**Background**

A public training institute for drone technicians buys airframes by yearly tender. Its trainees and research partners fit their own motors, electronics and battery, fly outdoors, and carry the aircraft between sites by car. They need a foldable quadcopter frame kit: the bare structure, without drives or legs.

**Goals**

- Wheelbase of 625 mm between diagonally opposite motor axes, for propellers up to 15 inches.
- Carry 9.6 kg of drives, electronics, battery and payload, at a take-off mass of about 10.5 kg.
- Withstand 52 N of thrust at each motor, twice the hover load.
- Bare frame no heavier than 1 kg.
- Folded bare frame fits a case of 450 x 250 x 170 mm inside.
- One person folds and opens it by hand, without tools and without unplugging motors. Open arms must not rattle; folded arms stay where they are left.
- Last 3,000 folds.
- A broken arm can be replaced with ordinary hand keys.

**Constraints**

- Motors: four M3 screws on a 25 mm circle.
- Controller stack: 30.5 x 30.5 mm, M3. Video transmitter: 20 x 20 mm, M2.
- Battery straps up to 18 mm wide.
- Three 3 mm wires to each motor, in a sleeve 6.5 mm across, protected along the arm.
- Outdoor use, with dust and light rain.
- 300 kits a year. This is a middle-priced product: price counts in the tender, but so do repairs and service life.
- The maker is a small-batch engineering firm with machining, sheet cutting, printing and assembly in house, and suppliers for castings, mouldings, springs, composites, coatings and standard hardware.

# The design

**1. What the loads ask**

Hover at 10.5 kg takes 10.5 x 9.81 / 4 = 26 N per arm, so 52 N is the design case. The fold pivot ends up 244 mm from the motor axis, and the hinge must carry 52 x 0.244 = 12.7 N m. The hinge therefore decides most of the frame.

Fifteen-inch propellers are 381 mm across. Motors 405 mm apart along the body leave 24 mm between tips. With the arms 34 degrees from the cross axis, the diagonal is 625 mm.

**2. Which way the arms fold**

- *Detachable arms* pack smallest, but the motor wires must be unplugged each time.
- *Arms that drop like umbrella ribs* let thrust press them into a stop. But they make the folded frame more than 260 mm high as well as long, and the case takes only one side over 250 mm.
- *Arms that swing sideways on upright axes* leave thrust to the hinge jaws. But the arms lie at nearly one height, so the nose and tail arms collide when folded.

I keep the sideways swing and lean all four axes 14 degrees towards the nose. The nose arms then climb about 55 mm at the motor and pass over the tail shoulders. The tail arms dive as far and pass under the nose shoulders. The price is that 12.7 x sin 14° = 3.1 N m acts about the fold axis.

**3. Body: two plates and four shoulders**

A moulded shell would be stiff, but its tooling has only 300 kits a year to pay for it. Two routed plates, 38.5 mm apart, need none. The top is 2.5 mm and the bottom 3 mm.

They are phenolic laminate. Carbon-epoxy would be stiffer, but it costs more, conducts under the boards and screens aerials. The arm's moment is about 320 N in each plate (52 N x 0.257 m / 41 mm), an average of about 6 MPa across a shoulder. The peaks at screw holes and windows, and the stiffness, still have to be worked out.

At each shoulder a hinge housing stands on a 9.5 mm root block. Four M3 screws come from each plate. Two 2.5 mm dowels tie plate, block and housing in line. Eight 5 mm posts of stainless steel 303 hold the waist, nose and tail, and leave the waist open for the electronics.

**4. A hinge that doesn't rock**

The housing is milled from 7075-T6 aluminium. The arm socket's 17 mm high tongue sits between its jaws on two 0.5 mm acetal liners. These are picked by thickness to leave 0.04 mm of play; over a 31 mm liner that is 0.3 mm at the motor. The force on each liner is estimated at 540 N, still to be tested.

Because the jaws take the bending, the pin can be a bought 4 mm shoulder screw. Its head presses on a disc spring, a sliding bronze bush and the upper liner. At 450 N this should give about 0.8 N m of friction, or about 3 N at the motor, so a folded arm stays put. The pin's shoulder doesn't bottom, so a key sets the friction.

Housings come in two hands, because turning one over serves nose and tail on the same side only. One socket and one root block serve all four corners.

**5. Latching out the play**

A locking pin needs clearance: 0.1 mm at 30 mm from the pivot becomes 0.8 mm at the motor. A toggle latch pulls the arm against a polyurethane buffer instead. Squeezed 0.6 mm at 630 N/mm, the buffer gives 380 N at 18.5 mm from the pivot. That is 7.0 N m, or about 235 N in the latch loop.

Thrust pulls a nose arm away from its buffer. From thrust the loop then sees at most (7.0 + 3.1) / 0.030 = 335 N, and an estimated 360 N with motor torque, against the latch's rating of 450 N. Thrust presses a tail arm into its buffer, so its loop loses pull: thrust leaves at least (7.0 - 3.1) / 0.030 = 130 N, or an estimated 110 N with motor torque. How much of this goes as the buffer sets, above all in heat, is to be tested. The loop's line runs 1.3 mm past the lever's pivot, so tension holds the lever shut. The loop must be a closed, welded ring, since turned-in ends could spread out of the lever.

**6. Arms and motor mounts**

The arm is a bought carbon tube, 14 mm outside and 10 mm inside, 231 mm long. At the socket's mouth it sees 52 x 198 = 10,300 N mm, or 52 MPa over its 199 mm³ section modulus. A 12 x 8 mm tube would bend 1.7 times as far.

Both ends are clamped in slit seats, so a tube comes out without cutting or glue. The motor mount's pad is 2.2 mm thick with four 3.4 mm holes on the 25 mm circle. Reliefs under them admit screw heads and a key. The thrust line crosses the tube's axis, so thrust doesn't twist the pad round the tube.

Friction alone could still let a pad slip in flight, which tilts its thrust and can bring the aircraft down on someone. Two M2 x 5 screws therefore lock each tube against turning: the latch's inner screw in the socket, and one in a boss on the mount's side. They reach 1.7 mm into the tube's 2 mm wall, clear of the wires. Thrust 5 mm off the tube's axis would load a screw with 52 x 5 / 7 = 37 N. The 2.2 mm holes leave some play to level the pad, so a slipping pad can turn 3.3 degrees at most. They lie on or near the tube's sides, where thrust bends it least. With two holes at either end, one kind of tube serves all four corners.

**7. Wires that fold with the arm**

The wires go side by side through a slot in the pad's tip into the tube's open end, run along the tube and leave through a 7.5 mm passage in the tongue. A smooth 6 mm radius drum on the tongue's end bends the bundle to 9 mm at its centre. A nylon bushing guards the hole into the body. Folding draws an estimated 18 mm from a loop left there.

**8. Making 300 a year**

- **Plates:** drilled and routed from sheet. Patterns change without tooling.
- **Housings, root blocks, sockets, mounts:** milled from 7075-T6 bar and black anodised. Seats are 14.04 mm to leave room for the coating, which keeps the carbon tube off bare metal.
- **Posts and bushes:** turned from bar.
- **Liners:** laser-cut from acetal film.
- **Bought:** tubes drilled to drawing, latches, hinge pins, disc springs, buffers, dowels, bushings and screws.

**9. Assembly and service**

1. Press the buffers into the sockets and the dowels into the root blocks.
2. Fit bushing, liners and socket to each housing, then bush, disc spring and greased pin. Tighten until the part-folded socket takes about 0.8 N m to turn, or 3 N at the motor's axis.
3. Slide in the tube and screw on the latch, whose inner screw locks the tube. Clamp the tube and screw on the keeper.
4. Screw the posts to the bottom plate, then the blocks and hinge units from below.
5. Fit the top plate.
6. Slide on the mounts and fit their lock screws.
7. Lay the latched frame upside down in a jig, pads on level blocks, and pinch the mounts.

All screws and hinge pins take medium thread locker. Tail hinges are adjusted from below through 6 mm holes; nose hinges need the top plate off.

**10. Check against the brief**

| Target | Verdict |
|---|---|
| 625 mm wheelbase | Met: 625.5 mm |
| 15-inch propellers | Met: 24 mm between tips |
| 9.6 kg carried | To be tested |
| 52 N per arm | To be tested; tube at 52 MPa, nose latch at about 360 of 450 N |
| Frame up to 1 kg | Met: about 800 g |
| Folded case, 450 x 250 x 170 mm | Met bare: about 390 x 200 x 145 mm |
| Folding without tools or unplugging | No tools or unplugging needed as drawn: about 235 x 1.3 / 20 = 15 N at its tip opens a lever; the closing force, and clearance round fitted motors and propellers, are to be tested |
| No rattle | Preloaded in the fold direction; the buffer's set and the 0.3 mm vertical play are to be tested |
| Folded arms stay put | To be tested; 0.8 N m intended |
| 3,000 folds | To be tested, above all liners and wires |
| Arm replaced with hand keys | Met as drawn: two clamp, two pinch and two lock screws, and a spare tube that comes drilled; the pad is levelled again |
| Motor, stack and transmitter patterns | Met: 3.4 mm holes on a 25 mm circle, 3.2 mm at 30.5 x 30.5 mm, 2.2 mm at 20 x 20 mm |
| 18 mm straps | Met for straps up to 2 mm thick: 19 mm slots with round ends |
| Motor wires protected | Met along the arm, inside tube and tongue; chafing at the tube's open end is to be tested |
| Dust and light rain | To be tested; the hinge has no seals |
| 300 a year | Needs no moulds, but 300 x 16 = 4,800 milled parts a year; their machine hours must be set against the shop's capacity |
| Middle price | Not costed; bought parts, machining and assembly must be priced before release |

**Weak spots**

- The leaning slot thins one jaw to 2.3 mm at its root. Stress there is estimated at 240 MPa and needs a load test.
- The waist has posts but no side walls, and phenolic is less stiff than carbon-epoxy. Vibration with the drives running must be tested.
- Fitted motors add to the folded height, and the folded tail arms hang about 42 mm below the frame's underside, so the bare frame must be lifted or propped up to fold them.

design.py (build123d, millimetres) builds the pieces and their assembly, and ends with product, the parts list, where each made piece names the folder of its shop programs. Its other words: bodies: what moves as one, the first standing still; joins: how the copies of a body hold; joints: a tree, each at 0 in the pose drawn; stops: copies that meet at the end of a range; followers: pushed along until they touch; order: each copy with the way it comes from, and how far; show: about six seconds of the product at work; pushed: stays until it is moved on; bends: pressed aside as the other moves; carries: the load of its use; yearly: how many are made in a year; spec: the ratings, loads, sizes and flows of such a product; tools: tool points with their payload.

FILE: design.py
from math import asin, atan2, cos, degrees, hypot, radians, sin

from build123d import *


# ---- Layout: the nose points to -y; the frame stands on the heads of its bottom screws
BOTTOM_Z, BOTTOM_T, TOP_T = 1.65, 3, 2.5
BLOCK_H, HOUSING_H = 9.5, 29
GAP = BLOCK_H + HOUSING_H
DECK_Z = BOTTOM_Z + BOTTOM_T
TOP_Z = DECK_Z + GAP
ARM_ANGLE = 34                                  # from the cross axis
ARM_REACH = 220                                 # from a shoulder's end to its motor axis
NOSE_SHOULDER, TAIL_SHOULDER = (54, -75.5), (57.5, 84)
LEAN = 14                                       # the fold axes lean toward the nose, so folded arms cross
NOSE_FOLD, TAIL_FOLD = 117.3, 115.6             # until the socket meets the top plate, the tube the bottom plate

# ---- Screws: diameter, pitch, clearance hole
M2, M2_PITCH, M2_CLEAR = 2, 0.4, 2.2
M25, M25_PITCH, M25_CLEAR = 2.5, 0.45, 2.7
M3, M3_PITCH, M3_CLEAR = 3, 0.5, 3.2

# ---- Plates: right halves, corners as (x, y, radius)
WAIST = 35
NOSE_EDGE = [(3.5, -121, 1.6), (7, -128.7, 2.5), (13.3, -128.7, 2.5), (21.5, -110, 4), (21.5, -92, 5)]
TAIL_EDGE = [(17, 134.5, 2), (9.5, 134.5, 2), (4, 126.5, 5)]
NOSE_NECK, TAIL_NECK, NECK_R = 18, 15.5, 4      # length of a shoulder's edge on the latch side
SHOULDER_R, ARMPIT_R = 2.5, 10
POSTS = [(10.5, -125), (31.5, -14), (31.5, 32), (13, 130.5)]
POST_D, POST_CHAMFER = 5, 0.2
POST_THREAD, POST_DRILL = 7, 8.5
WINDOW_R = 1.1
STRAP_X, STRAP_YS, STRAP_SLOT = 29, (-29.5, 6.5, 46), (19, 3.5)
TOP_WINDOWS = [                                 # on both sides
    [(13.3, -72), (18, -69), (18, -53), (13.3, -49.5)],
    [(10, -8), (19, -14), (19, 26), (10, 18)],
    [(19.5, 86), (24, 89.5), (17, 104.5), (12, 107)],
]
TOP_CENTRE_WINDOWS = [
    [(-12, -47), (12, -47), (8, -42.5), (-8, -42.5)],
    [(-8.5, 55), (8.5, 55), (12.5, 59.5), (-12.5, 59.5)],
    [(-12.5, 71.5), (12.5, 71.5), (0, 96)],
]
PLUG_AT, PLUG_WINDOW, PLUG_SCREWS = (11.5, -99.3), (6, 11.5), 15.5
AERIAL_Y, AERIAL_PITCH, AERIAL_D = -114.5, 12, 4.5
TOP_SMALL_HOLES, SMALL_D = [(0, 9.5), (-9.5, 120.5), (9.5, 120.5)], 2.7
VIDEO_Y, VIDEO_PITCH, VIDEO_D = -71, 20, 6      # 20 x 20 M2 video transmitter pattern
VIDEO_SLOT_OFFSET, VIDEO_SLOT = 15, (20, 3.5)
STACK_Y, STACK_PITCH = 9, 30.5                  # 30.5 x 30.5 M3 controller stack

# ---- Hinge housing and root block: x along the arm from the shoulder's end, y toward the fold
HOUSING_L, HOUSING_W = 36.5, 27
AXIS_Z = 13                                     # tube axis over a nose housing's underside; turned over at the tail
JAW_SCREWS = [(-3.5, 9.5), (-31.5, 9.5)]        # tapped through into the slot
WALL_SCREWS = [(-3.5, -10), (-22, -10)]
SHOULDER_SCREWS = JAW_SCREWS + WALL_SCREWS
WALL_THREAD, WALL_DRILL = 4.4, 5.2
DOWELS = [(-9, 5), (-32, -10)]                  # tie plate, root block and housing in line
DOWEL_D, DOWEL_L = 2.5, 14                      # ISO 2338 m6
DOWEL_PRESS, DOWEL_SLIP = 2.49, 2.52            # reamed: in the root block, in plate and housing
DOWEL_REAM, DOWEL_DRILL = 2.6, 3.2
SLOT_L, SLOT_R, JAW_ROOT_R = 35, 3.1, 2
END_WALL = HOUSING_L - SLOT_L + SLOT_R          # where it meets the jaws
KEEPER_FACE, KEEPER_LEDGE = 14.5, 7             # the keeper's face leans with the fold axis
RIDGE_FOOT, RIDGE_Z = -8, 3                     # between these it stands out of the side
RIDGE_OUT = (KEEPER_FACE + RIDGE_Z * sin(radians(LEAN))) / cos(radians(LEAN))
WIRE_WINDOW_D = 12.7                            # for a 1/2 inch snap bushing
GUARD_BORE, GUARD_HEAD, GUARD_BARB = 10, (14.7, 1.3), (0.4, 2)
PIVOT = (-24, 7.5)                              # the fold axis, in the socket's axes
KEY_AT, KEY_D = (PIVOT[0], 2.2), 6              # a key reaches the tail's hinge pins from below, the nose's with the top plate off
GATE_W = 4.6                                    # the root block's side is open at the inner jaw screw

# ---- Arm socket: the housing's axes, rolled by LEAN
SOCKET_L, SOCKET_H, SOCKET_SIDE, LATCH_FACE = 22, 17, 9, 9.5
STOP_GAP = 0.3                                  # latched, between the tongue's back and the housing's wall
BACK_WALL = LATCH_FACE + STOP_GAP
LUG_XS, LUG_W, LUG_OUT, LUG_ROOT_R = (5.75, 18.75), 6.5, 12.7, 2.1
KNUCKLE_R, KNUCKLE_BLEND_R = 4, 5.5
TONGUE_L, TONGUE_R = 30, 2.5
SOCKET_CHAMFER = 1.2
SEAT_DEPTH = 20
SLIT, SAW_D, SAW_END = 1, 32, (0, 20.5)
CLAMP_Y, CLAMP_BORE_D, CLAMP_BORE_DEPTH = 9.4, 4.8, 2.5
LEAD_IN = 0.3

# ---- Wire way, for three 3 mm motor wires in a braided sleeve. They leave the passage along the flank of a smooth drum, which bends
# the 6.5 mm bundle to R9 at least; folding draws 18 mm from a loop in the body, straight through the wire guard
PASSAGE_D, PASSAGE_Y = 7.5, -1.25
MOUTH_D, MOUTH_Y = 8, -1.6                                          # the passage's countersink, clear of the drum
DRUM_R, DRUM_Y = 6, PASSAGE_Y + PASSAGE_D / 2 + 0.1
HEEL_X, HEEL_R = -21.5, 2.1                     # ends before the pivot, so it never sweeps the wires' room

# ---- Open stop: a polyurethane buffer in the tongue's back is the latch's spring. Squeezed, it gives 380 N, or 235 N in the loop
STOP_X, STOP_D, STOP_H, STOP_SQUEEZE = -5.5, 10, 4, 0.6
STOP_SEAT_D, STOP_SEAT_H, STOP_ROOM_D = 9.5, 1, 13                  # a tight seat, and room to bulge
STOP_DEPTH = STOP_H - STOP_SQUEEZE - STOP_GAP

# ---- Pivot, along the fold axis from the tube's. The jaws take the arm's bending through two liners, about 540 N on each;
# the greased pin takes only the latch's pull. Its head presses the tongue through a disc spring, the bush and the upper liner.
# Its shoulder stays clear of the pilot's floor, so a key sets the friction: 0.8 N m at 450 N
LINER_T, SLOT_PLAY = 0.5, 0.04                  # liners are picked by thickness to leave this play
LINER_XS, LINER_RS, LINER_HOLE_D = (-31.5, -0.5), (0.5, 3), 4.2
LINER_TAB, TAB_SLOT = (4.5, 5.7), (6, 2)        # each liner's tab stands in a slot of the housing's end wall
PIN_D, PIN_PLAY, PIN_L = 4, 0.03, 23            # bores, what pin and bush are under them, the pin's shoulder
PIN_HEAD, PIN_TIP_L = (7, 1.5), 3.5
PIN_REAM, PIN_PILOT = 2.2, 2.6                  # depths in the lower jaw
BUSH_SEAT_D, BUSH_L, BUSH_CHAMFER = 10.5, 2.3, 0.2
DISC_D, DISC_BORE, DISC_T, DISC_FREE, DISC_H = 10, 4.2, 0.6, 0.85, 0.7      # heights free and fitted
LINER_TOP = SOCKET_H / 2 + LINER_T
LOWER_JAW, UPPER_JAW = -LINER_TOP, LINER_TOP + SLOT_PLAY
PIN_HEAD_Z = LINER_TOP + BUSH_L + DISC_H

# ---- Arm tube and motor mount
TUBE_D = 14
TUBE_WALL = 2
SEAT_D = 14.04                                  # room for the anodising, which keeps the carbon off the metal
COLLAR_L, COLLAR_D, BLEND_R = 26, 17.5, 2.1
FLANGE_W, FLANGE_Z, PINCH_PITCH, PINCH_Z = 6, -14, 13, -11.7
PAD_Z, PAD_T, PAD_D, PAD_TIP, PAD_TIP_R = 13.5, 2.2, 31, 19.5, 8
MOTOR_PCD, MOTOR_HOLE_D = 25, 3.4               # 4 x M3 on a 25 mm circle, the standard foot of 41xx to 52xx motors
MOTOR_XY = MOTOR_PCD / 2 * cos(radians(45))
RELIEF_W = 6                                    # a way for head and key under each motor hole
RELIEF_Y = MOTOR_XY - RELIEF_W / 2
LEAD_SLOT_X, LEAD_SLOT, LEAD_SLOT_R = 15.5, (4.6, 9.4), 2.1
NECK_Z = PAD_Z - PAD_T - BLEND_R                # centre of the cove between ring and pad
NECK_X = ((COLLAR_D / 2 + BLEND_R) ** 2 - NECK_Z ** 2) ** 0.5
TUBE_START = SOCKET_L - SEAT_DEPTH
TUBE_L = ARM_REACH + COLLAR_L / 2 - TUBE_START

# ---- Toggle latch: x along the arm, y out from the socket's side
SHEET, LATCH_PLAY = 0.8, 0.1
BASE_W, BASE_L, BASE_SCREW_XS, BASE_HOLE_D = 6.6, 20.5, (8.5, 17.5), 2.1
BASE_RIM, EAR_FOOT = 1.2, 10                    # the ears slope down into a rim along the base
LEVER_PIVOT, LOOP_PIVOT = (3.2, 6.7), (12, 2.2) # shut, the loop pulls 1.3 under the lever's pivot; opening it takes 0.22 more draw
EAR_R, RIVET_D, RIVET_HEAD = 2.1, 2.2, (3.4, 0.5)
LEVER_R, LEVER_OPEN = 2.3, 110
LEVER_BACK = [(6, 8.9), (20, 5.6), (23.5, 6.4)]
LEVER_W = BASE_W + 2 * (LATCH_PLAY + SHEET)
WIRE_D, LOOP_W, LOOP_R = 1.6, 11.4, 1.6
KEEPER_X, KEEPER_PITCH, KEEPER_EAR_R, KEEPER_T = -9.5, 7.5, 3, 1.4
SUNK_HEAD_D = 2.24 * M2
KEEPER_Y = KEEPER_FACE - LATCH_FACE
HOOK_W, HOOK_R = 8, 1.1                         # 350 MPa at the latch's rating
HOOK_AT = (-3.2, KEEPER_Y + KEEPER_T + HOOK_R)
BAR_AT = (HOOK_AT[0] + HOOK_R - WIRE_D / 2, HOOK_AT[1])

# ---- Lock screws, M2 x 5: the latch's inner screw and one in the mount's boss keep the tube from turning. They end 0.3 short of its bore
LOCK_X = BASE_SCREW_XS[0]
LOCK_SEAT, LOCK_BOSS_D = LATCH_FACE + SHEET, 5

UP = (Align.CENTER, Align.CENTER, Align.MIN)
DOWN = (Align.CENTER, Align.CENTER, Align.MAX)
OVER, OUTWARD = Rot(180, 0, 0), Rot(-90, 0, 0)
ROLLED = Plane.XY.rotated((LEAN, 0, 0))         # the socket's axes, seen from a right housing


def rounded(corners):
    """A face through corners (x, y, radius)."""
    with BuildSketch(mode=Mode.PRIVATE) as face:
        Polygon(*[c[:2] for c in corners], align=None)
        for x, y, r in corners:
            if r:
                fillet(face.vertices().sort_by_distance((x, y, 0))[0], r)
    found = face.face()
    return found if found.normal_at().Z > 0 else -found


def both_sides(points):
    return [*points, *[(-x, *rest) for x, *rest in reversed(points)]]


def on_shoulder(shoulder, along, across):
    """A point on the right side: along the arm from a shoulder's end, and across it toward the waist."""
    end = 1 if shoulder[1] > 0 else -1
    c, s = cos(radians(ARM_ANGLE)), sin(radians(ARM_ANGLE))
    return shoulder[0] + along * c + across * s, shoulder[1] + end * (along * s - across * c)


def shoulder_edge(shoulder, neck):
    """A shoulder's corners, from its neck round to the waist."""
    half = HOUSING_W / 2
    armpit = (WAIST - on_shoulder(shoulder, 0, half)[0]) / cos(radians(ARM_ANGLE))
    corners = [(-neck, -half, NECK_R), (0, -half, SHOULDER_R), (0, half, SHOULDER_R), (armpit, half, ARMPIT_R)]
    return [(*on_shoulder(shoulder, along, across), r) for along, across, r in corners]


PLATE_EDGE = both_sides(NOSE_EDGE + shoulder_edge(NOSE_SHOULDER, NOSE_NECK)
                        + shoulder_edge(TAIL_SHOULDER, TAIL_NECK)[::-1] + TAIL_EDGE)
SHOULDER_HOLES = both_sides([on_shoulder(s, *p) for s in (NOSE_SHOULDER, TAIL_SHOULDER) for p in SHOULDER_SCREWS])
DOWEL_HOLES = both_sides([on_shoulder(s, *p) for s in (NOSE_SHOULDER, TAIL_SHOULDER) for p in DOWELS])
POST_HOLES = both_sides(POSTS)


def plate_blank():
    """What both plates share: outline, screw holes and strap slots."""
    with BuildSketch(mode=Mode.PRIVATE) as blank:
        add(rounded(PLATE_EDGE))
        with Locations(SHOULDER_HOLES):
            Circle(M3_CLEAR / 2, mode=Mode.SUBTRACT)
        with Locations(POST_HOLES):
            Circle(M25_CLEAR / 2, mode=Mode.SUBTRACT)
        with Locations(both_sides([(STRAP_X, y) for y in STRAP_YS])):
            SlotOverall(*STRAP_SLOT, rotation=90, mode=Mode.SUBTRACT)
    return blank.sketch


def make_top_plate():
    with BuildPart() as plate:
        extrude(plate_blank(), TOP_T)
        with BuildSketch():
            for window in TOP_WINDOWS:
                add(rounded([(x, y, WINDOW_R) for x, y in window]))
            with Locations(PLUG_AT):
                RectangleRounded(*PLUG_WINDOW, WINDOW_R)
                with GridLocations(0, PLUG_SCREWS, 1, 2):
                    Circle(M2_CLEAR / 2)
            mirror(about=Plane.YZ)
            for window in TOP_CENTRE_WINDOWS:
                add(rounded([(x, y, WINDOW_R) for x, y in window]))
            with Locations((0, AERIAL_Y)), GridLocations(AERIAL_PITCH, 0, 3, 1):
                Circle(AERIAL_D / 2)
            with Locations(TOP_SMALL_HOLES):
                Circle(SMALL_D / 2)
        extrude(amount=TOP_T, dir=(0, 0, 1), mode=Mode.SUBTRACT)
    return plate.part


def make_bottom_plate():
    with BuildPart() as plate:
        extrude(plate_blank(), BOTTOM_T)
        with BuildSketch():
            with Locations((0, VIDEO_Y)):
                Circle(VIDEO_D / 2)
                with GridLocations(VIDEO_PITCH, VIDEO_PITCH, 2, 2):
                    Circle(M2_CLEAR / 2)
                with PolarLocations(VIDEO_SLOT_OFFSET, 4):
                    SlotOverall(*VIDEO_SLOT, rotation=90)
            with Locations((0, STACK_Y)), GridLocations(STACK_PITCH, STACK_PITCH, 2, 2):
                Circle(M3_CLEAR / 2)
            with Locations(DOWEL_HOLES):
                Circle(DOWEL_SLIP / 2)
            with Locations(both_sides([on_shoulder(TAIL_SHOULDER, *KEY_AT)])):
                Circle(KEY_D / 2)
        extrude(amount=BOTTOM_T, mode=Mode.SUBTRACT)
    return plate.part


def make_post():
    with BuildPart() as post:
        Cylinder(POST_D / 2, GAP, align=UP)
        chamfer(post.edges().filter_by(GeomType.CIRCLE), POST_CHAMFER)
        with Locations(*post.faces().filter_by(Plane.XY)):
            Hole(M25 / 2, POST_THREAD)
            Hole((M25 - M25_PITCH) / 2, POST_DRILL)
    return post.part


def footprint(latch_side=HOUSING_W / 2):
    """Corners of a housing or root block."""
    return [(0, -latch_side, 0), (0, HOUSING_W / 2, SHOULDER_R), (-HOUSING_L, HOUSING_W / 2, 0.5), (-HOUSING_L, -latch_side, 0)]


def root_block_outline():
    (x, y), half = JAW_SCREWS[1], GATE_W / 2
    gate = [(x + half, HOUSING_W / 2, 0.5), (x + half, y - half, 2.1), (x - half, y - half, 2.1), (x - half, HOUSING_W / 2, 0.5)]
    return rounded(footprint()[:2] + gate + footprint()[2:])


def make_root_block():
    with BuildPart() as block:
        extrude(root_block_outline(), BLOCK_H / 2, both=True)
        with Locations(JAW_SCREWS[0], *WALL_SCREWS):
            Hole(M3_CLEAR / 2)
        with Locations(DOWELS):
            Hole(DOWEL_PRESS / 2)
        with Locations(KEY_AT):
            Hole(KEY_D / 2)
    return block.part


def jaw_slot():
    """The room between the jaws, rounded where they spring from the back wall."""
    wall = ROLLED * Plane.XZ.offset(BACK_WALL)
    with BuildPart(mode=Mode.PRIVATE) as slot:
        with BuildSketch(wall), Locations((0, LOWER_JAW)):
            RectangleRounded(2 * SLOT_L, UPPER_JAW - LOWER_JAW, SLOT_R, align=(Align.CENTER, Align.MIN))
        extrude(amount=-HOUSING_W)
        fillet(slot.faces().sort_by(Axis.Y)[0].edges(), JAW_ROOT_R)
    return slot.part


def make_right_housing():
    """The fixed half of a hinge; the origin is on the tube's axis."""
    top = HOUSING_H - AXIS_Z
    with BuildPart() as housing:
        with BuildSketch(Plane.XY.offset(-AXIS_Z)):
            add(rounded(footprint()))
        extrude(amount=HOUSING_H)
        with BuildSketch(Plane.XY.offset(RIDGE_FOOT)):                      # ridge for the keeper
            add(rounded(footprint(RIDGE_OUT + 1)))
        extrude(amount=RIDGE_Z - RIDGE_FOOT)
        with Locations(ROLLED), Locations((0, -KEEPER_FACE, -KEEPER_LEDGE)):
            Box(3 * HOUSING_L, HOUSING_W, HOUSING_H, align=(Align.CENTER, Align.MAX, Align.MIN), mode=Mode.SUBTRACT)
        add(jaw_slot(), mode=Mode.SUBTRACT)
        with Locations(Plane.XY.offset(top), Location((0, 0, -AXIS_Z))):
            with Locations(WALL_SCREWS):
                Hole(M3 / 2, WALL_THREAD)
                Hole((M3 - M3_PITCH) / 2, WALL_DRILL)
            with Locations(DOWELS):
                Hole(DOWEL_SLIP / 2, DOWEL_REAM)
                Hole((DOWEL_D - 0.1) / 2, DOWEL_DRILL)
        with Locations(JAW_SCREWS):
            Hole(M3 / 2)
        with Locations(ROLLED), Locations((*PIVOT, LOWER_JAW)):
            Cylinder(BUSH_SEAT_D / 2, HOUSING_H, align=UP, mode=Mode.SUBTRACT)
            Hole(PIN_D / 2, PIN_REAM)
            CounterBoreHole(M3 / 2, (PIN_D - 0.1) / 2, PIN_PILOT, AXIS_Z)
        with Locations(ROLLED * Plane.XZ.offset(KEEPER_FACE)), Locations((KEEPER_X, 0)), GridLocations(0, KEEPER_PITCH, 1, 2):
            Hole(M2 / 2, KEEPER_FACE - BACK_WALL)
        with Locations(ROLLED * Plane.YZ.offset(-HOUSING_L)), Locations((PASSAGE_Y, 0)):
            Hole(WIRE_WINDOW_D / 2, END_WALL)
        with BuildSketch(ROLLED * Plane.YZ.offset(-HOUSING_L)), GridLocations(0, SOCKET_H + LINER_T, 1, 2):
            SlotOverall(*TAB_SLOT)
        extrude(amount=END_WALL, mode=Mode.SUBTRACT)
    return housing.part


def make_left_housing():
    return mirror(make_right_housing(), about=Plane.XZ)


def lug_corners():
    """Both clamp lugs, from the outer end inward."""
    near, far = [(x - LUG_W / 2, x + LUG_W / 2) for x in LUG_XS]
    return [(far[1], LUG_OUT, 0.5), (far[0], LUG_OUT, 1), (far[0], SOCKET_SIDE, LUG_ROOT_R), (near[1], SOCKET_SIDE, LUG_ROOT_R),
            (near[1], LUG_OUT, 1), (near[0], LUG_OUT, 1), (near[0], SOCKET_SIDE, LUG_ROOT_R)]


def drum_corners():
    """The tongue's inner end: round the drum and along the heel."""
    return [(-TONGUE_L, PIVOT[1] + KNUCKLE_R, TONGUE_R), (-TONGUE_L, DRUM_Y, DRUM_R), (HEEL_X, DRUM_Y, HEEL_R), (HEEL_X, -LATCH_FACE, HEEL_R)]


def socket_outline(lugs, inner_end):
    """The tongue with its knuckle, between the given lugs and inner end."""
    with BuildSketch(mode=Mode.PRIVATE) as outline:
        add(rounded([(SOCKET_L, -LATCH_FACE, 0.5), *lugs, (PIVOT[0], SOCKET_SIDE, 0), (PIVOT[0], PIVOT[1] + KNUCKLE_R, 0), *inner_end]))
        with Locations(PIVOT):
            Circle(KNUCKLE_R)
        fillet(outline.vertices().sort_by_distance((PIVOT[0] + KNUCKLE_R, SOCKET_SIDE, 0))[0], KNUCKLE_BLEND_R)
    return outline.face()


def make_arm_socket():
    """The moving half of a hinge. Turned over, it serves the other hand."""
    with BuildPart() as socket:
        extrude(socket_outline(lug_corners(), drum_corners()), SOCKET_H / 2, both=True)
        with BuildSketch(Plane.YZ):
            with Locations((-LATCH_FACE, 0)), GridLocations(0, SOCKET_H, 1, 2):
                RegularPolygon(SOCKET_CHAMFER, 4)
        extrude(amount=TONGUE_L, both=True, mode=Mode.SUBTRACT)
        with Locations(Plane.YZ.offset(SOCKET_L)):
            CounterSinkHole(SEAT_D / 2, SEAT_D / 2 + LEAD_IN, SEAT_DEPTH, 90)
            with Locations((PASSAGE_Y, 0)):
                Hole(PASSAGE_D / 2)
        with Locations(Location((HEEL_X, MOUTH_Y, 0), (0, -90, 0))):
            CounterSinkHole(PASSAGE_D / 4, MOUTH_D / 2, PASSAGE_D, 90)
        with Locations(PIVOT), Locations(Rot(0, 0, 0), OVER), Locations((0, 0, SOCKET_H / 2)):
            CounterSinkHole(PIN_D / 2, PIN_D / 2 + LEAD_IN, SOCKET_H / 2, 90)
        with BuildSketch():                                                 # the slitting saw's cut
            with Locations((SAW_END[0] + SOCKET_L, SAW_END[1])):
                SlotCenterToCenter(2 * SOCKET_L, SAW_D)
        extrude(amount=SLIT / 2, both=True, mode=Mode.SUBTRACT)
        with Locations([(x, CLAMP_Y) for x in LUG_XS]):
            Hole(M25 / 2)
        with Locations([Location((x, CLAMP_Y, -SOCKET_H / 2), (180, 0, 0)) for x in LUG_XS]):
            CounterBoreHole(M25_CLEAR / 2, CLAMP_BORE_D / 2, CLAMP_BORE_DEPTH, SOCKET_H / 2)
        with Locations(Plane.XZ.offset(LATCH_FACE)), Locations([(x, 0) for x in BASE_SCREW_XS]):
            Hole(M2 / 2, LATCH_FACE / 2)
        with Locations(Plane.XZ.offset(LATCH_FACE)), Locations((STOP_X, 0)):
            CounterBoreHole(STOP_SEAT_D / 2, STOP_ROOM_D / 2, STOP_DEPTH - STOP_SEAT_H, STOP_DEPTH)
    return socket.part


def liner_corners():
    (inner, outer), (sharp, blunt) = LINER_XS, LINER_RS
    back, front = JAW_ROOT_R - BACK_WALL, PIVOT[1] + KNUCKLE_R
    tip, half = inner - LINER_TAB[0], LINER_TAB[1] / 2
    tab = [(inner, half, sharp), (tip, half, sharp), (tip, -half, sharp), (inner, -half, sharp)]
    return [(outer, back, sharp), (outer, front, blunt), (inner, front, sharp), *tab, (inner, back, sharp)]


def make_jaw_liner():
    """Lies round the pin, with its tab in the housing's end wall so that it can't turn."""
    with BuildPart() as liner:
        with BuildSketch():
            add(rounded(liner_corners()))
            with Locations(PIVOT):
                Circle(LINER_HOLE_D / 2, mode=Mode.SUBTRACT)
        extrude(amount=LINER_T)
    return liner.part


def make_pivot_bush():
    """The pin's seat in the upper jaw; it slides there, and passes the spring's force on."""
    with BuildPart() as bush:
        Cylinder((BUSH_SEAT_D - PIN_PLAY) / 2, BUSH_L, align=UP)
        Hole(PIN_D / 2)
        chamfer(bush.edges().filter_by(GeomType.CIRCLE), BUSH_CHAMFER)
    return bush.part


def collar_section():
    """The ring with its flanges, blended into the pad above it."""
    with BuildSketch(mode=Mode.PRIVATE) as section:
        Circle(COLLAR_D / 2)
        Rectangle(FLANGE_W, -FLANGE_Z, align=(Align.CENTER, Align.MAX))
        fillet(section.vertices().filter_by_position(Axis.Y, FLANGE_Z + 1, -1), BLEND_R)
        Polygon((0, 0), (NECK_X, NECK_Z), (NECK_X, PAD_Z - PAD_T), (-NECK_X, PAD_Z - PAD_T), (-NECK_X, NECK_Z), align=None)
        with Locations((0, NECK_Z)), GridLocations(2 * NECK_X, 0, 2, 1):
            Circle(BLEND_R, mode=Mode.SUBTRACT)
    return section.sketch


def pad_outline():
    with BuildSketch(mode=Mode.PRIVATE) as pad:
        tip = PAD_TIP - PAD_TIP_R
        turn = degrees(atan2(((tip ** 2) - (PAD_D / 2 - PAD_TIP_R) ** 2) ** 0.5, PAD_D / 2 - PAD_TIP_R))
        with BuildLine():
            heel = CenterArc((0, 0), PAD_D / 2, turn, 360 - 2 * turn)
            toe = CenterArc((tip, 0), PAD_TIP_R, -turn, 2 * turn)
            Line(heel @ 1, toe @ 0)
            Line(toe @ 1, heel @ 0)
        make_face()
    return pad.sketch


def make_motor_mount():
    """The origin is where the motor's axis meets the tube's."""
    under = PAD_Z - PAD_T
    with BuildPart() as mount:
        with BuildSketch(Plane.YZ):
            add(collar_section())
        extrude(amount=COLLAR_L / 2, both=True)
        with BuildSketch():                                                 # reliefs between the middle band and the end rings
            with GridLocations(2 * MOTOR_XY, 2 * MOTOR_XY, 2, 2):
                Rectangle(RELIEF_W, RELIEF_W)
        extrude(amount=COLLAR_D / 2, both=True, mode=Mode.SUBTRACT)
        with Locations(Location((0, 0, 0), (90, 0, 0))):                    # boss for the lock screw
            Cylinder(LOCK_BOSS_D / 2, LOCK_SEAT, align=UP)
        with BuildSketch(Plane.XY.offset(under)):
            add(pad_outline())
            with PolarLocations(MOTOR_PCD / 2, 4, 45):
                Circle(MOTOR_HOLE_D / 2, mode=Mode.SUBTRACT)
            with Locations((LEAD_SLOT_X, 0)):
                RectangleRounded(*LEAD_SLOT, LEAD_SLOT_R, mode=Mode.SUBTRACT)
        extrude(amount=PAD_T)
        with Locations(Plane.YZ.offset(-COLLAR_L / 2).reverse()):
            CounterSinkHole(SEAT_D / 2, SEAT_D / 2 + LEAD_IN, COLLAR_L, 90)
        Box(COLLAR_L, SLIT, -FLANGE_Z, align=DOWN, mode=Mode.SUBTRACT)
        with Locations(Plane.XZ.offset(LOCK_SEAT)):
            Hole(M2 / 2, LOCK_SEAT / 2)
        with Locations(Plane.XZ.offset(FLANGE_W / 2)), Locations((0, PINCH_Z)), GridLocations(PINCH_PITCH, 0, 2, 1):
            CounterBoreHole(M2 / 2, M2_CLEAR / 2, FLANGE_W / 2, FLANGE_W)
    return mount.part


# ---- Bought parts

def make_arm_tube():
    """Drilled for the lock screws of all four corners; it lies in the housing's axes."""
    with BuildPart() as tube:
        with BuildSketch(Plane.YZ):
            Circle(TUBE_D / 2)
            Circle(TUBE_D / 2 - TUBE_WALL, mode=Mode.SUBTRACT)
        extrude(amount=TUBE_L)
        with Locations(Location((ARM_REACH - TUBE_START, 0, 0), (90, 0, 0))):
            Cylinder(M2_CLEAR / 2, 2 * TUBE_D, mode=Mode.SUBTRACT)
        with Locations([Location((LOCK_X - TUBE_START, 0, 0), (turn, 0, 0)) for turn in (90 + LEAN, -90 - LEAN)]):
            Cylinder(M2_CLEAR / 2, TUBE_D, align=UP, mode=Mode.SUBTRACT)
    return tube.part


def make_latch_base():
    x, y = LEVER_PIVOT
    with BuildPart() as base:
        with BuildSketch():
            Polygon((x - EAR_R, 0), (BASE_L, 0), (BASE_L, BASE_RIM), (EAR_FOOT, BASE_RIM), (x + EAR_R, y), (x - EAR_R, y), align=None)
            with Locations(LEVER_PIVOT), Locations(Rot(0, 0, LEVER_OPEN)):  # the open lever's stop
                Rectangle(LEVER_BACK[0][0] - x, EAR_R, align=Align.MIN)
        extrude(amount=BASE_W / 2, both=True)
        with Locations((0, SHEET)):
            Box(3 * BASE_L, 2 * y, BASE_W - 2 * SHEET, align=(Align.CENTER, Align.MIN, Align.CENTER), mode=Mode.SUBTRACT)
        with Locations(Plane.XZ), Locations([(at, 0) for at in BASE_SCREW_XS]):
            Hole(BASE_HOLE_D / 2)
        with Locations(LEVER_PIVOT):
            Cylinder(EAR_R, BASE_W)                                         # the barrel round the rivet
            Cylinder(RIVET_D / 2, LEVER_W + 2 * LATCH_PLAY)
            for side, align in ((1, UP), (-1, DOWN)):
                with Locations((0, 0, side * (LEVER_W / 2 + LATCH_PLAY))):
                    Cylinder(RIVET_HEAD[0] / 2, RIVET_HEAD[1] - LATCH_PLAY, align=align)
    return base.part


def make_latch_lever():
    (x, y), (root, knee, tip) = LEVER_PIVOT, LEVER_BACK
    with BuildPart() as lever:
        with BuildSketch():
            Polygon((x, y - LEVER_R), (LOOP_PIVOT[0] - 3, 0), (LOOP_PIVOT[0] + 3, 0), (knee[0], knee[1] - 2.5), knee, root,
                    (x, y + LEVER_R), align=None)
            with Locations(LEVER_PIVOT):
                Circle(LEVER_R)
                Circle((RIVET_D + LATCH_PLAY) / 2, mode=Mode.SUBTRACT)
            with Locations(LOOP_PIVOT):
                Circle((WIRE_D + LATCH_PLAY) / 2, mode=Mode.SUBTRACT)
        extrude(amount=LEVER_W / 2, both=True)
        Box(3 * BASE_L, BASE_L, LEVER_W - 2 * SHEET, mode=Mode.SUBTRACT)
        with BuildSketch():
            Polygon(*[(a, b - SHEET) for a, b in LEVER_BACK], *LEVER_BACK[::-1], align=None)
        extrude(amount=LEVER_W / 2, both=True)
        fillet(lever.edges().filter_by(Axis.Y).group_by(Axis.X)[-1], 2)
    return lever.part


LOOP_L = hypot(BAR_AT[0] - LOOP_PIVOT[0], BAR_AT[1] - LOOP_PIVOT[1])
LOOP_ANGLE = degrees(atan2(BAR_AT[1] - LOOP_PIVOT[1], BAR_AT[0] - LOOP_PIVOT[0]))


def make_latch_loop():
    """A closed ring, which can't spread out of the lever; its ends are butt-welded between the cheeks"""
    half = LOOP_W / 2
    with BuildPart() as loop:
        with BuildLine(Plane.XZ):
            FilletPolyline((0, -half), (0, half), (LOOP_L, half), (LOOP_L, -half), radius=LOOP_R, close=True)
        with BuildSketch():
            Circle(WIRE_D / 2)
        sweep()
    return loop.part


def make_latch_keeper():
    with BuildPart() as keeper:
        with Locations((KEEPER_X, KEEPER_Y)):
            Box(HOOK_AT[0] - KEEPER_X, KEEPER_T, HOOK_W, align=(Align.MIN, Align.MIN, Align.CENTER))
        with Locations(Location((KEEPER_X, KEEPER_Y + KEEPER_T, 0)) * OUTWARD), GridLocations(0, KEEPER_PITCH, 1, 2):
            Cylinder(KEEPER_EAR_R, KEEPER_T, align=DOWN)
            CounterSinkHole(M2_CLEAR / 2, SUNK_HEAD_D / 2, KEEPER_T, 90)
        with BuildSketch():
            with Locations(HOOK_AT):
                Circle(HOOK_R + KEEPER_T)
                Circle(HOOK_R, mode=Mode.SUBTRACT)
                Rectangle(HOOK_W, HOOK_W, align=(Align.MAX, Align.CENTER), mode=Mode.SUBTRACT)
        extrude(amount=HOOK_W / 2, both=True)
    return keeper.part


def make_wire_guard():
    """Its head bears on z = 0; the barb's two fingers are drawn as a ring"""
    (head_d, head_h), (barb, barb_l) = GUARD_HEAD, GUARD_BARB
    bore, neck, catch = GUARD_BORE / 2, WIRE_WINDOW_D / 2, SLOT_L - HOUSING_L - 0.15
    with BuildPart() as guard:
        with BuildSketch(Plane.XZ) as section:
            Polygon((bore, head_h), (head_d / 2, head_h), (head_d / 2, 0), (neck, 0), (neck, catch), (neck + barb, catch),
                    (neck - barb, catch - barb_l), (bore, catch - barb_l), align=None)
            fillet(section.vertices().group_by(Axis.X)[0], 2 * barb)
        revolve(axis=Axis.Z)
    return guard.part


def make_stop_buffer():
    with BuildPart() as buffer:                                             # drawn free
        Cylinder(STOP_D / 2, STOP_H, align=UP)
        chamfer(buffer.edges().filter_by(GeomType.CIRCLE), LEAD_IN)
    return buffer.part


def make_disc_spring():
    inner, outer = DISC_BORE / 2, DISC_D / 2
    with BuildPart() as disc:
        with BuildSketch(Plane.XZ):
            Polygon((inner, DISC_H), (inner, DISC_H - DISC_T), (outer, 0), (outer, DISC_T), align=None)
        revolve(axis=Axis.Z)
    return disc.part


def make_hinge_pin(key=2):
    """A shoulder screw; its head bears on z = 0."""
    head_d, head_h = PIN_HEAD
    with BuildPart() as pin:
        Cylinder(head_d / 2, head_h, align=UP)
        Cylinder((PIN_D - PIN_PLAY) / 2, PIN_L, align=DOWN)
        chamfer(pin.edges().sort_by(Axis.Z)[0], 0.1)
        Cylinder(M3 / 2, PIN_L + PIN_TIP_L, align=DOWN)
        chamfer(pin.edges().sort_by(Axis.Z)[0], 0.12 * M3)
        with BuildSketch(Plane.XY.offset(head_h)):
            RegularPolygon(key / 2, 6, major_radius=False)
        extrude(amount=-key, mode=Mode.SUBTRACT)
    return pin.part


def make_dowel():
    with BuildPart() as dowel:
        Cylinder(DOWEL_D / 2, DOWEL_L, align=UP)
        chamfer(dowel.edges().filter_by(GeomType.CIRCLE), 0.1 * DOWEL_D)
    return dowel.part


def make_screw(d, length, head_d, head_h, key, domed=False):
    """A socket screw; its head bears on z = 0."""
    with BuildPart() as screw:
        Cylinder(head_d / 2, head_h, align=UP)
        rim = screw.edges().sort_by(Axis.Z)[-1]
        fillet(rim, 0.8 * head_h) if domed else chamfer(rim, 0.1 * head_h)
        Cylinder(d / 2, length, align=DOWN)
        chamfer(screw.edges().sort_by(Axis.Z)[0], 0.12 * d)
        with BuildSketch(Plane.XY.offset(head_h)):
            RegularPolygon(key / 2, 6, major_radius=False)
        extrude(amount=-0.55 * head_h, mode=Mode.SUBTRACT)
    return screw.part


def make_keeper_screw(length=6, key=1.3):
    with BuildPart() as screw:
        Cylinder(M2 / 2, length, align=DOWN)
        Cone(M2 / 2, SUNK_HEAD_D / 2, (SUNK_HEAD_D - M2) / 2, align=DOWN)
        with BuildSketch():
            RegularPolygon(key / 2, 6, major_radius=False)
        extrude(amount=-0.8, mode=Mode.SUBTRACT)
    return screw.part

# ---- The four corners: nose right, tail right, nose left, tail left
CORNERS = ["right nose", "right tail", "left nose", "left tail"]
NOSE_Z, TAIL_Z = DECK_Z + BLOCK_H + AXIS_Z, TOP_Z - AXIS_Z
LEVEL = [Location((side * x, y, z), (0, 0, 90 - side * (90 - end * ARM_ANGLE)))
         for side in (1, -1) for (x, y), z, end in ((NOSE_SHOULDER, NOSE_Z, -1), (TAIL_SHOULDER, TAIL_Z, 1))]
HOUSINGS = [place * Rot(roll, 0, 0) for place, roll in zip(LEVEL, (0, 180, 0, 180))]
SOCKETS = [place * Rot(roll, 0, 0) for place, roll in zip(HOUSINGS, (LEAN, LEAN, 180 - LEAN, 180 - LEAN))]
BLOCKS = [place * Pos(0, 0, DECK_Z + BLOCK_H / 2 - place.position.Z) * Rot(roll, 0, 0) for place, roll in zip(LEVEL, (0, 180, 180, 0))]
LATCHES = [place * Location((0, -LATCH_FACE, 0), (180, 0, 0)) for place in SOCKETS]
MOUNTS = [place * Pos(ARM_REACH, 0, 0) for place in LEVEL]
PINS = [place * Rot(roll, 0, 0) * Pos(PIVOT[0], side * PIVOT[1])
        for place, roll, side in zip(HOUSINGS, (LEAN, LEAN, -LEAN, -LEAN), (1, 1, -1, -1))]
GUARDS = [place * Location((-HOUSING_L, PASSAGE_Y, 0), (0, -90, 0)) for place in SOCKETS]
LOCKS = [lock for at_latch, at_mount in zip(LATCHES, MOUNTS)
         for lock in (at_latch * Pos(LOCK_X, SHEET, 0) * OUTWARD, at_mount * Location((0, -LOCK_SEAT, 0), (90, 0, 0)))]

if __name__ == "__main__":
    right_housing, left_housing, block = make_right_housing(), make_left_housing(), make_root_block()
    socket, bush, tube, mount = make_arm_socket(), make_pivot_bush(), make_arm_tube(), make_motor_mount()
    base, lever, loop, keeper = make_latch_base(), make_latch_lever(), make_latch_loop(), make_latch_keeper()
    post, pin, guard, keeper_screw = make_post(), make_hinge_pin(), make_wire_guard(), make_keeper_screw()
    liner, disc, buffer, dowel = make_jaw_liner(), make_disc_spring(), make_stop_buffer(), make_dowel()
    top_screw, bottom_screw = make_screw(M3, 6, 5.5, 3, 2.5), make_screw(M3, 16, 5.7, BOTTOM_Z, 2, domed=True)
    m2x3, m2x5, m2x6 = (make_screw(M2, length, 3.8, 2, 1.5) for length in (3, 5, 6))
    clamp_screw, post_screw = make_screw(M25, 14, 4.5, 2.5, 2), make_screw(M25, 8, 4.7, 1.4, 1.5, domed=True)
    assembly = Compound(children=[
        Location((0, 0, BOTTOM_Z)) * make_bottom_plate(),  # Bottom plate-1
        Location((0, 0, TOP_Z)) * make_top_plate(),  # Top plate-1
        *[Location((x, y, DECK_Z)) * post for x, y in POST_HOLES],  # Post
        *[place * block for place in BLOCKS],  # Root block
        *[place * right_housing for place in HOUSINGS[:2]],  # Right hinge housing
        *[place * left_housing for place in HOUSINGS[2:]],  # Left hinge housing
        *[place * guard for place in GUARDS],  # Wire guard
        *[place * Pos(x, y, -DOWEL_L / 2) * dowel for place in BLOCKS for x, y in DOWELS],  # Dowel
        *[place * Pos(0, 0, PIN_HEAD_Z) * pin for place in PINS],  # Hinge pin
        *[place * Pos(0, 0, PIN_HEAD_Z - DISC_H) * disc for place in PINS],  # Disc spring
        *[place * Pos(0, 0, LINER_TOP) * bush for place in PINS],  # Pivot bush
        *[place * Pos(0, 0, z) * liner for place in SOCKETS for z in (SOCKET_H / 2, -LINER_TOP)],  # Jaw liner
        *[place * Pos(STOP_X, -STOP_DEPTH, 0) * OUTWARD * buffer for place in LATCHES],  # Stop buffer
        *[place * socket for place in SOCKETS],  # Arm socket
        *[place * Pos(TUBE_START, 0, 0) * tube for place in HOUSINGS],  # Arm tube
        *[place * mount for place in MOUNTS],  # Motor mount
        *[place * base for place in LATCHES],  # Latch base
        *[place * lever for place in LATCHES],  # Latch lever
        *[place * Location(LOOP_PIVOT, LOOP_ANGLE) * loop for place in LATCHES],  # Latch loop
        *[place * keeper for place in LATCHES],  # Latch keeper
        *[place * Pos(BASE_SCREW_XS[1], SHEET, 0) * OUTWARD * m2x3 for place in LATCHES],  # Latch screw
        *[place * m2x5 for place in LOCKS],  # Lock screw
        *[place * Pos(KEEPER_X, KEEPER_Y + KEEPER_T, side * KEEPER_PITCH / 2) * OUTWARD * keeper_screw for place in LATCHES for side in (1, -1)],  # Keeper screw
        *[place * Pos(x, CLAMP_Y, CLAMP_BORE_DEPTH - SOCKET_H / 2) * OVER * clamp_screw for place in SOCKETS for x in LUG_XS],  # Clamp screw
        *[place * Location((side * PINCH_PITCH / 2, -FLANGE_W / 2, PINCH_Z), (90, 0, 0)) * m2x6 for place in MOUNTS for side in (1, -1)],  # Pinch screw
        *[Location((x, y, TOP_Z + TOP_T)) * top_screw for x, y in SHOULDER_HOLES],  # Top screw
        *[Location((x, y, BOTTOM_Z)) * OVER * bottom_screw for place in BLOCKS for x, y, _ in ((place * Pos(p)).position for p in SHOULDER_SCREWS)],  # Bottom screw
        *[Location((x, y, BOTTOM_Z)) * OVER * post_screw for x, y in POST_HOLES],  # Post screw
        *[Location((x, y, TOP_Z + TOP_T)) * post_screw for x, y in POST_HOLES],  # Post screw
    ])


def point(place, x=0, y=0, z=0):
    return list((place * Pos(x, y, z)).position)


def way(place, x, y, z):
    return [b - a for a, b in zip(point(place), point(place, x, y, z))]


def copies(name, first, count):
    return [f"{name}-{first + k}" for k in range(count)]


def pair(name, n):
    return copies(name, 2 * n - 1, 2)


HOUSING_NAMES = copies("Right hinge housing", 1, 2) + copies("Left hinge housing", 1, 2)
BLACK, CARBON = "#262628 anodised", "#3b3b3e plastic"
ALLOY, POST_STEEL, BRONZE, ACETAL = "aluminium 7075-T6", "stainless steel 303", "phosphor bronze", "acetal (POM)"
LAMINATE = "phenolic laminate"
LATCH = "stainless toggle latch 30 mm, 450 N, with closed, butt-welded spring wire loop and hardened keeper"

RELEASED, LIFTED = 70, -88                      # lever and loop, for folding
DRAWN_IN = -0.6                                 # as its lever passes centre, the arm is drawn this far into its buffer
HARD_STOP = -round(degrees(STOP_GAP / -PIVOT[0]), 1)

# The buffer keeps the loop taut on its keeper, and the loop holds the lever shut past centre: 15 N at its tip opens it.
# Full thrust and motor torque bring a nose loop to 360 N, and leave 110 N in a tail loop.
bodies, joins, joints, stops = {"frame": ["Bottom plate-1"]}, [], [], []
for n, (corner, housing, at_socket, at_latch) in enumerate(zip(CORNERS, HOUSING_NAMES, SOCKETS, LATCHES), 1):
    arm = f"{corner} arm"
    bodies[arm] = [f"{name}-{n}" for name in ("Arm socket", "Stop buffer", "Arm tube", "Motor mount", "Latch base", "Latch screw")]
    bodies[arm] += [copy for name in ("Lock screw", "Clamp screw", "Pinch screw") for copy in pair(name, n)]
    bodies[f"{corner} lever"], bodies[f"{corner} loop"] = [f"Latch lever-{n}"], [f"Latch loop-{n}"]
    joins += [[f"Wire guard-{n}", housing, "snap"],
              [f"Arm tube-{n}", f"Arm socket-{n}", "clamp"], [f"Arm tube-{n}", f"Motor mount-{n}", "clamp"],
              [f"Stop buffer-{n}", f"Arm socket-{n}", "press"], *[[dowel, f"Root block-{n}", "press"] for dowel in pair("Dowel", n)]]
    fold, upper_liner = NOSE_FOLD if "nose" in corner else TAIL_FOLD, pair("Jaw liner", n)["left" in corner]
    joints += [
        {"name": f"{corner} fold", "type": "hinge", "on": "frame", "moves": arm, "at": point(at_socket, *PIVOT), "axis": way(at_socket, 0, 0, 1),
         "range": [HARD_STOP, fold], "after": {f"{corner} fold": DRAWN_IN, f"{corner} latch": RELEASED, f"{corner} hook": LIFTED},
         "holds_by": [upper_liner, f"Arm socket-{n}"], "lifted": "tail" in corner},
        {"name": f"{corner} latch", "type": "hinge", "on": arm, "moves": f"{corner} lever", "at": point(at_latch, *LEVER_PIVOT),
         "axis": way(at_latch, 0, 0, 1), "range": [0, LEVER_OPEN], "after": {f"{corner} fold": DRAWN_IN},
         "holds_by": [f"Latch loop-{n}", f"Latch keeper-{n}"]},
        {"name": f"{corner} hook", "type": "hinge", "on": f"{corner} lever", "moves": f"{corner} loop", "at": point(at_latch, *LOOP_PIVOT),
         "axis": way(at_latch, 0, 0, 1), "slack": True}]
    folded = [f"Arm socket-{n}", "Top plate-1"] if "nose" in corner else [f"Arm tube-{n}", "Bottom plate-1"]
    stops += [{"joint": f"{corner} fold", "at": HARD_STOP, "between": [f"Arm socket-{n}", housing]},
              {"joint": f"{corner} fold", "at": fold, "between": folded},
              {"joint": f"{corner} latch", "at": 0, "between": [f"Latch lever-{n}", f"Arm socket-{n}"]}]

UPWARD, DOWNWARD = [0, 0, 1], [0, 0, -1]


def put(names, source, travel):
    return {"put": names, "from": source, "travel": travel}


# Every screw and the hinge pins take medium thread locker. N m: M3 0.9, M2.5 0.5, M2 0.15.
# A hinge pin goes in with the arm part folded, and is tightened until 3 N at the motor's axis moves the arm.
# The pads are levelled last: the latched frame lies upside down in a jig, each pad on a level block, while the mounts are pinched.
order, fitting, arming = [], [], []
for n, (corner, housing, level, at_socket) in enumerate(zip(CORNERS, HOUSING_NAMES, LEVEL, SOCKETS), 1):
    outward, inward, head_side = way(level, 1, 0, 0), way(level, -1, 0, 0), way(PINS[n - 1], 0, 0, 1)
    fold_side, latch_side = way(at_socket, 0, 1, 0), way(at_socket, 0, -1, 0)
    swinging = [f"Latch lever-{n}", f"Latch loop-{n}"]
    opened = dict.fromkeys(swinging, way(PINS[n - 1], 0, 0, 2 * LOOP_W))    # the lever is swung open for the latch's screws
    order += [
        {"group": f"{corner} socket", "steps": [{"put": [f"Arm socket-{n}"]}, put([f"Stop buffer-{n}"], latch_side, 15)]},
        {"group": f"{corner} block", "steps": [{"put": [f"Root block-{n}"]}, put(pair("Dowel", n), UPWARD, 20)]},
        {"group": f"{corner} unit", "steps": [
            {"put": [housing]},
            put([f"Wire guard-{n}"], inward, 15),
            put(pair("Jaw liner", n), outward, 40),
            put([f"@{corner} socket"], fold_side, 35),
            put([f"Pivot bush-{n}"], head_side, 15), put([f"Disc spring-{n}"], head_side, 15), put([f"Hinge pin-{n}"], head_side, 35),
            put([f"Arm tube-{n}"], outward, 30),
            put([f"Latch base-{n}", *swinging], latch_side, 20),
            {**put([f"Latch screw-{n}", f"Lock screw-{2 * n - 1}"], latch_side, 20), "aside": opened},
            put(pair("Clamp screw", n), way(at_socket, 0, 0, -1), 25),
            put([f"Latch keeper-{n}"], inward, 35),
            put(pair("Keeper screw", n), latch_side, 20)]}]
    fitting += [put([f"@{corner} block"], UPWARD, 45), put([f"@{corner} unit"], UPWARD, 50),
                put(copies("Bottom screw", 4 * n - 3, 4), DOWNWARD, 25)]
    arming += [put([f"Motor mount-{n}"], outward, 35), put([f"Lock screw-{2 * n}"], way(level, 0, -1, 0), 20)]
order += [
    {"put": ["Bottom plate-1"]},
    put(copies("Post", 1, 8), UPWARD, 20), put(copies("Post screw", 1, 8), DOWNWARD, 20),
    *fitting,
    put(["Top plate-1"], UPWARD, 30),
    put(copies("Top screw", 1, 16) + copies("Post screw", 9, 8), UPWARD, 20),
    *arming,
    *[put(pair("Pinch screw", n), way(level, 0, -1, 0), 20) for n, level in enumerate(LEVEL, 1)]]


def every(joint, angle, ends=("nose", "tail")):
    return {f"{corner} {joint}": angle for corner in CORNERS if corner.endswith(ends)}


def latches(lever):
    """All levers at that angle, each loop lying on its keeper."""
    pivot = (Pos(*LEVER_PIVOT) * Rot(0, 0, lever) * Pos(Vector(LOOP_PIVOT) - Vector(LEVER_PIVOT))).position
    loop_angle = 180 + degrees(asin((pivot.Y - BAR_AT[1]) / LOOP_L))
    return {**every("latch", lever), **every("hook", round(loop_angle - LOOP_ANGLE - lever, 1))}


show = [
    {"move": every("fold", DRAWN_IN), "seconds": 0.1},
    {"move": latches(RELEASED / 2), "seconds": 0.25}, {"move": latches(RELEASED), "seconds": 0.25},
    {"move": every("hook", LIFTED), "seconds": 0.3},
    {"move": every("fold", TAIL_FOLD, "tail"), "seconds": 1.3}, {"move": every("fold", NOSE_FOLD, "nose"), "seconds": 1.3},
    {"move": every("fold", DRAWN_IN), "seconds": 2},
    {"move": latches(RELEASED), "seconds": 0.3},
    {"move": latches(RELEASED / 2), "seconds": 0.25}, {"move": latches(0), "seconds": 0.25},
    {"move": every("fold", 0), "seconds": 0.1}]

product = {
    "name": "Folding quadcopter frame, 625 mm",
    "yearly": 300,
    "pieces": {
        "Top plate": {"folder": "top_plate", "material": LAMINATE, "finish": CARBON},
        "Bottom plate": {"folder": "bottom_plate", "material": LAMINATE, "finish": CARBON},
        "Post": {"folder": "post", "material": POST_STEEL, "finish": "blackened steel"},
        "Root block": {"folder": "root_block", "material": ALLOY, "finish": BLACK},
        "Right hinge housing": {"folder": "right_hinge_housing", "material": ALLOY, "finish": BLACK},
        "Left hinge housing": {"folder": "left_hinge_housing", "material": ALLOY, "finish": BLACK},
        "Arm socket": {"folder": "arm_socket", "material": ALLOY, "finish": BLACK},
        "Motor mount": {"folder": "motor_mount", "material": ALLOY, "finish": BLACK},
        "Pivot bush": {"folder": "pivot_bush", "material": BRONZE, "finish": "bronze"},
        "Jaw liner": {"folder": "jaw_liner", "material": ACETAL, "finish": "black plastic"},
        "Hinge pin": {"bought": f"low-head precision shoulder screw {PIN_D} x {PIN_L}, M3, hex socket, hardened stainless",
                      "material": "stainless steel 420", "finish": "stainless steel",
                      "threads": [{"male": True, "d": M3, "pitch": M3_PITCH, "from": [0, 0, -PIN_L], "to": [0, 0, -PIN_L - PIN_TIP_L]}]},
        "Disc spring": {"bought": f"DIN 2093 disc spring {DISC_D} x {DISC_BORE} x {DISC_T}, free height {DISC_FREE}",
                        "material": "stainless spring steel 301", "finish": "stainless steel"},
        "Arm tube": {"bought": f"roll-wrapped 3K carbon fibre tube {TUBE_D} x {TUBE_D - 2 * TUBE_WALL} x {TUBE_L:g}, clear-coated, drilled {M2_CLEAR} for the lock screws, ends and holes sealed",
                     "material": "carbon fibre", "finish": CARBON, "grams": 27},
        "Latch base": {"bought": LATCH, "material": "stainless steel 304", "finish": "chrome"},
        "Latch lever": {"bought": LATCH, "material": "stainless steel 304", "finish": "chrome"},
        "Latch loop": {"bought": LATCH, "material": "stainless spring steel 301", "finish": "chrome"},
        "Latch keeper": {"bought": LATCH, "material": "stainless steel 420", "finish": "chrome"},
        "Wire guard": {"bought": f"short nylon snap bushing, bore {GUARD_BORE}, for a {WIRE_WINDOW_D} mm hole in a {HOUSING_L - SLOT_L:g} mm wall",
                       "material": "PA6", "finish": "black plastic"},
        "Stop buffer": {"bought": f"polyurethane buffer {STOP_D} x {STOP_H}, 90 Shore A, 630 N/mm", "material": "TPU", "finish": "black rubber"},
        "Dowel": {"bought": f"ISO2338 {DOWEL_D}x{DOWEL_L}", "finish": "stainless steel"},
        "Top screw": {"bought": "ISO4762 M3x6", "finish": "blackened steel"},
        "Bottom screw": {"bought": "ISO7380 M3x16", "finish": "blackened steel"},
        "Post screw": {"bought": "ISO7380 M2.5x8", "finish": "stainless steel"},
        "Clamp screw": {"bought": "ISO4762 M2.5x14", "finish": "blackened steel"},
        "Pinch screw": {"bought": "ISO4762 M2x6", "finish": "stainless steel"},
        "Keeper screw": {"bought": "ISO10642 M2x6", "finish": "blackened steel"},
        "Latch screw": {"bought": "ISO4762 M2x3", "finish": "blackened steel"},
        "Lock screw": {"bought": "ISO4762 M2x5", "finish": "stainless steel"},
    },
    "bodies": bodies,
    "joins": joins,
    "joints": joints,
    "stops": stops,
    "bends": [[f"Stop buffer-{n}", housing] for n, housing in enumerate(HOUSING_NAMES, 1)],
    "followers": [{"joint": f"{corner} hook", "between": [f"Latch loop-{n}", f"Latch keeper-{n}"], "pushed": True} for n, corner in enumerate(CORNERS, 1)],
    "order": order,
    "show": show,
    "carries": [{"on": ["Top plate-1"], "newtons": 94}],
    "tools": [{"on": "Top plate-1", "at": [0, STACK_Y, TOP_Z + TOP_T], "payload_kg": 9.6}],
    "spec": {
        "grams": 800,
        "mates": [["Motor mount-1", f"PCD {MOTOR_PCD}"], ["Bottom plate-1", f"holes {STACK_PITCH}"]],
        "loads": [{"on": f"Motor mount-{n}", "newtons": 52, "way": UPWARD, "at": point(place, 0, 0, PAD_Z)} for n, place in enumerate(MOUNTS, 1)],
    },
}
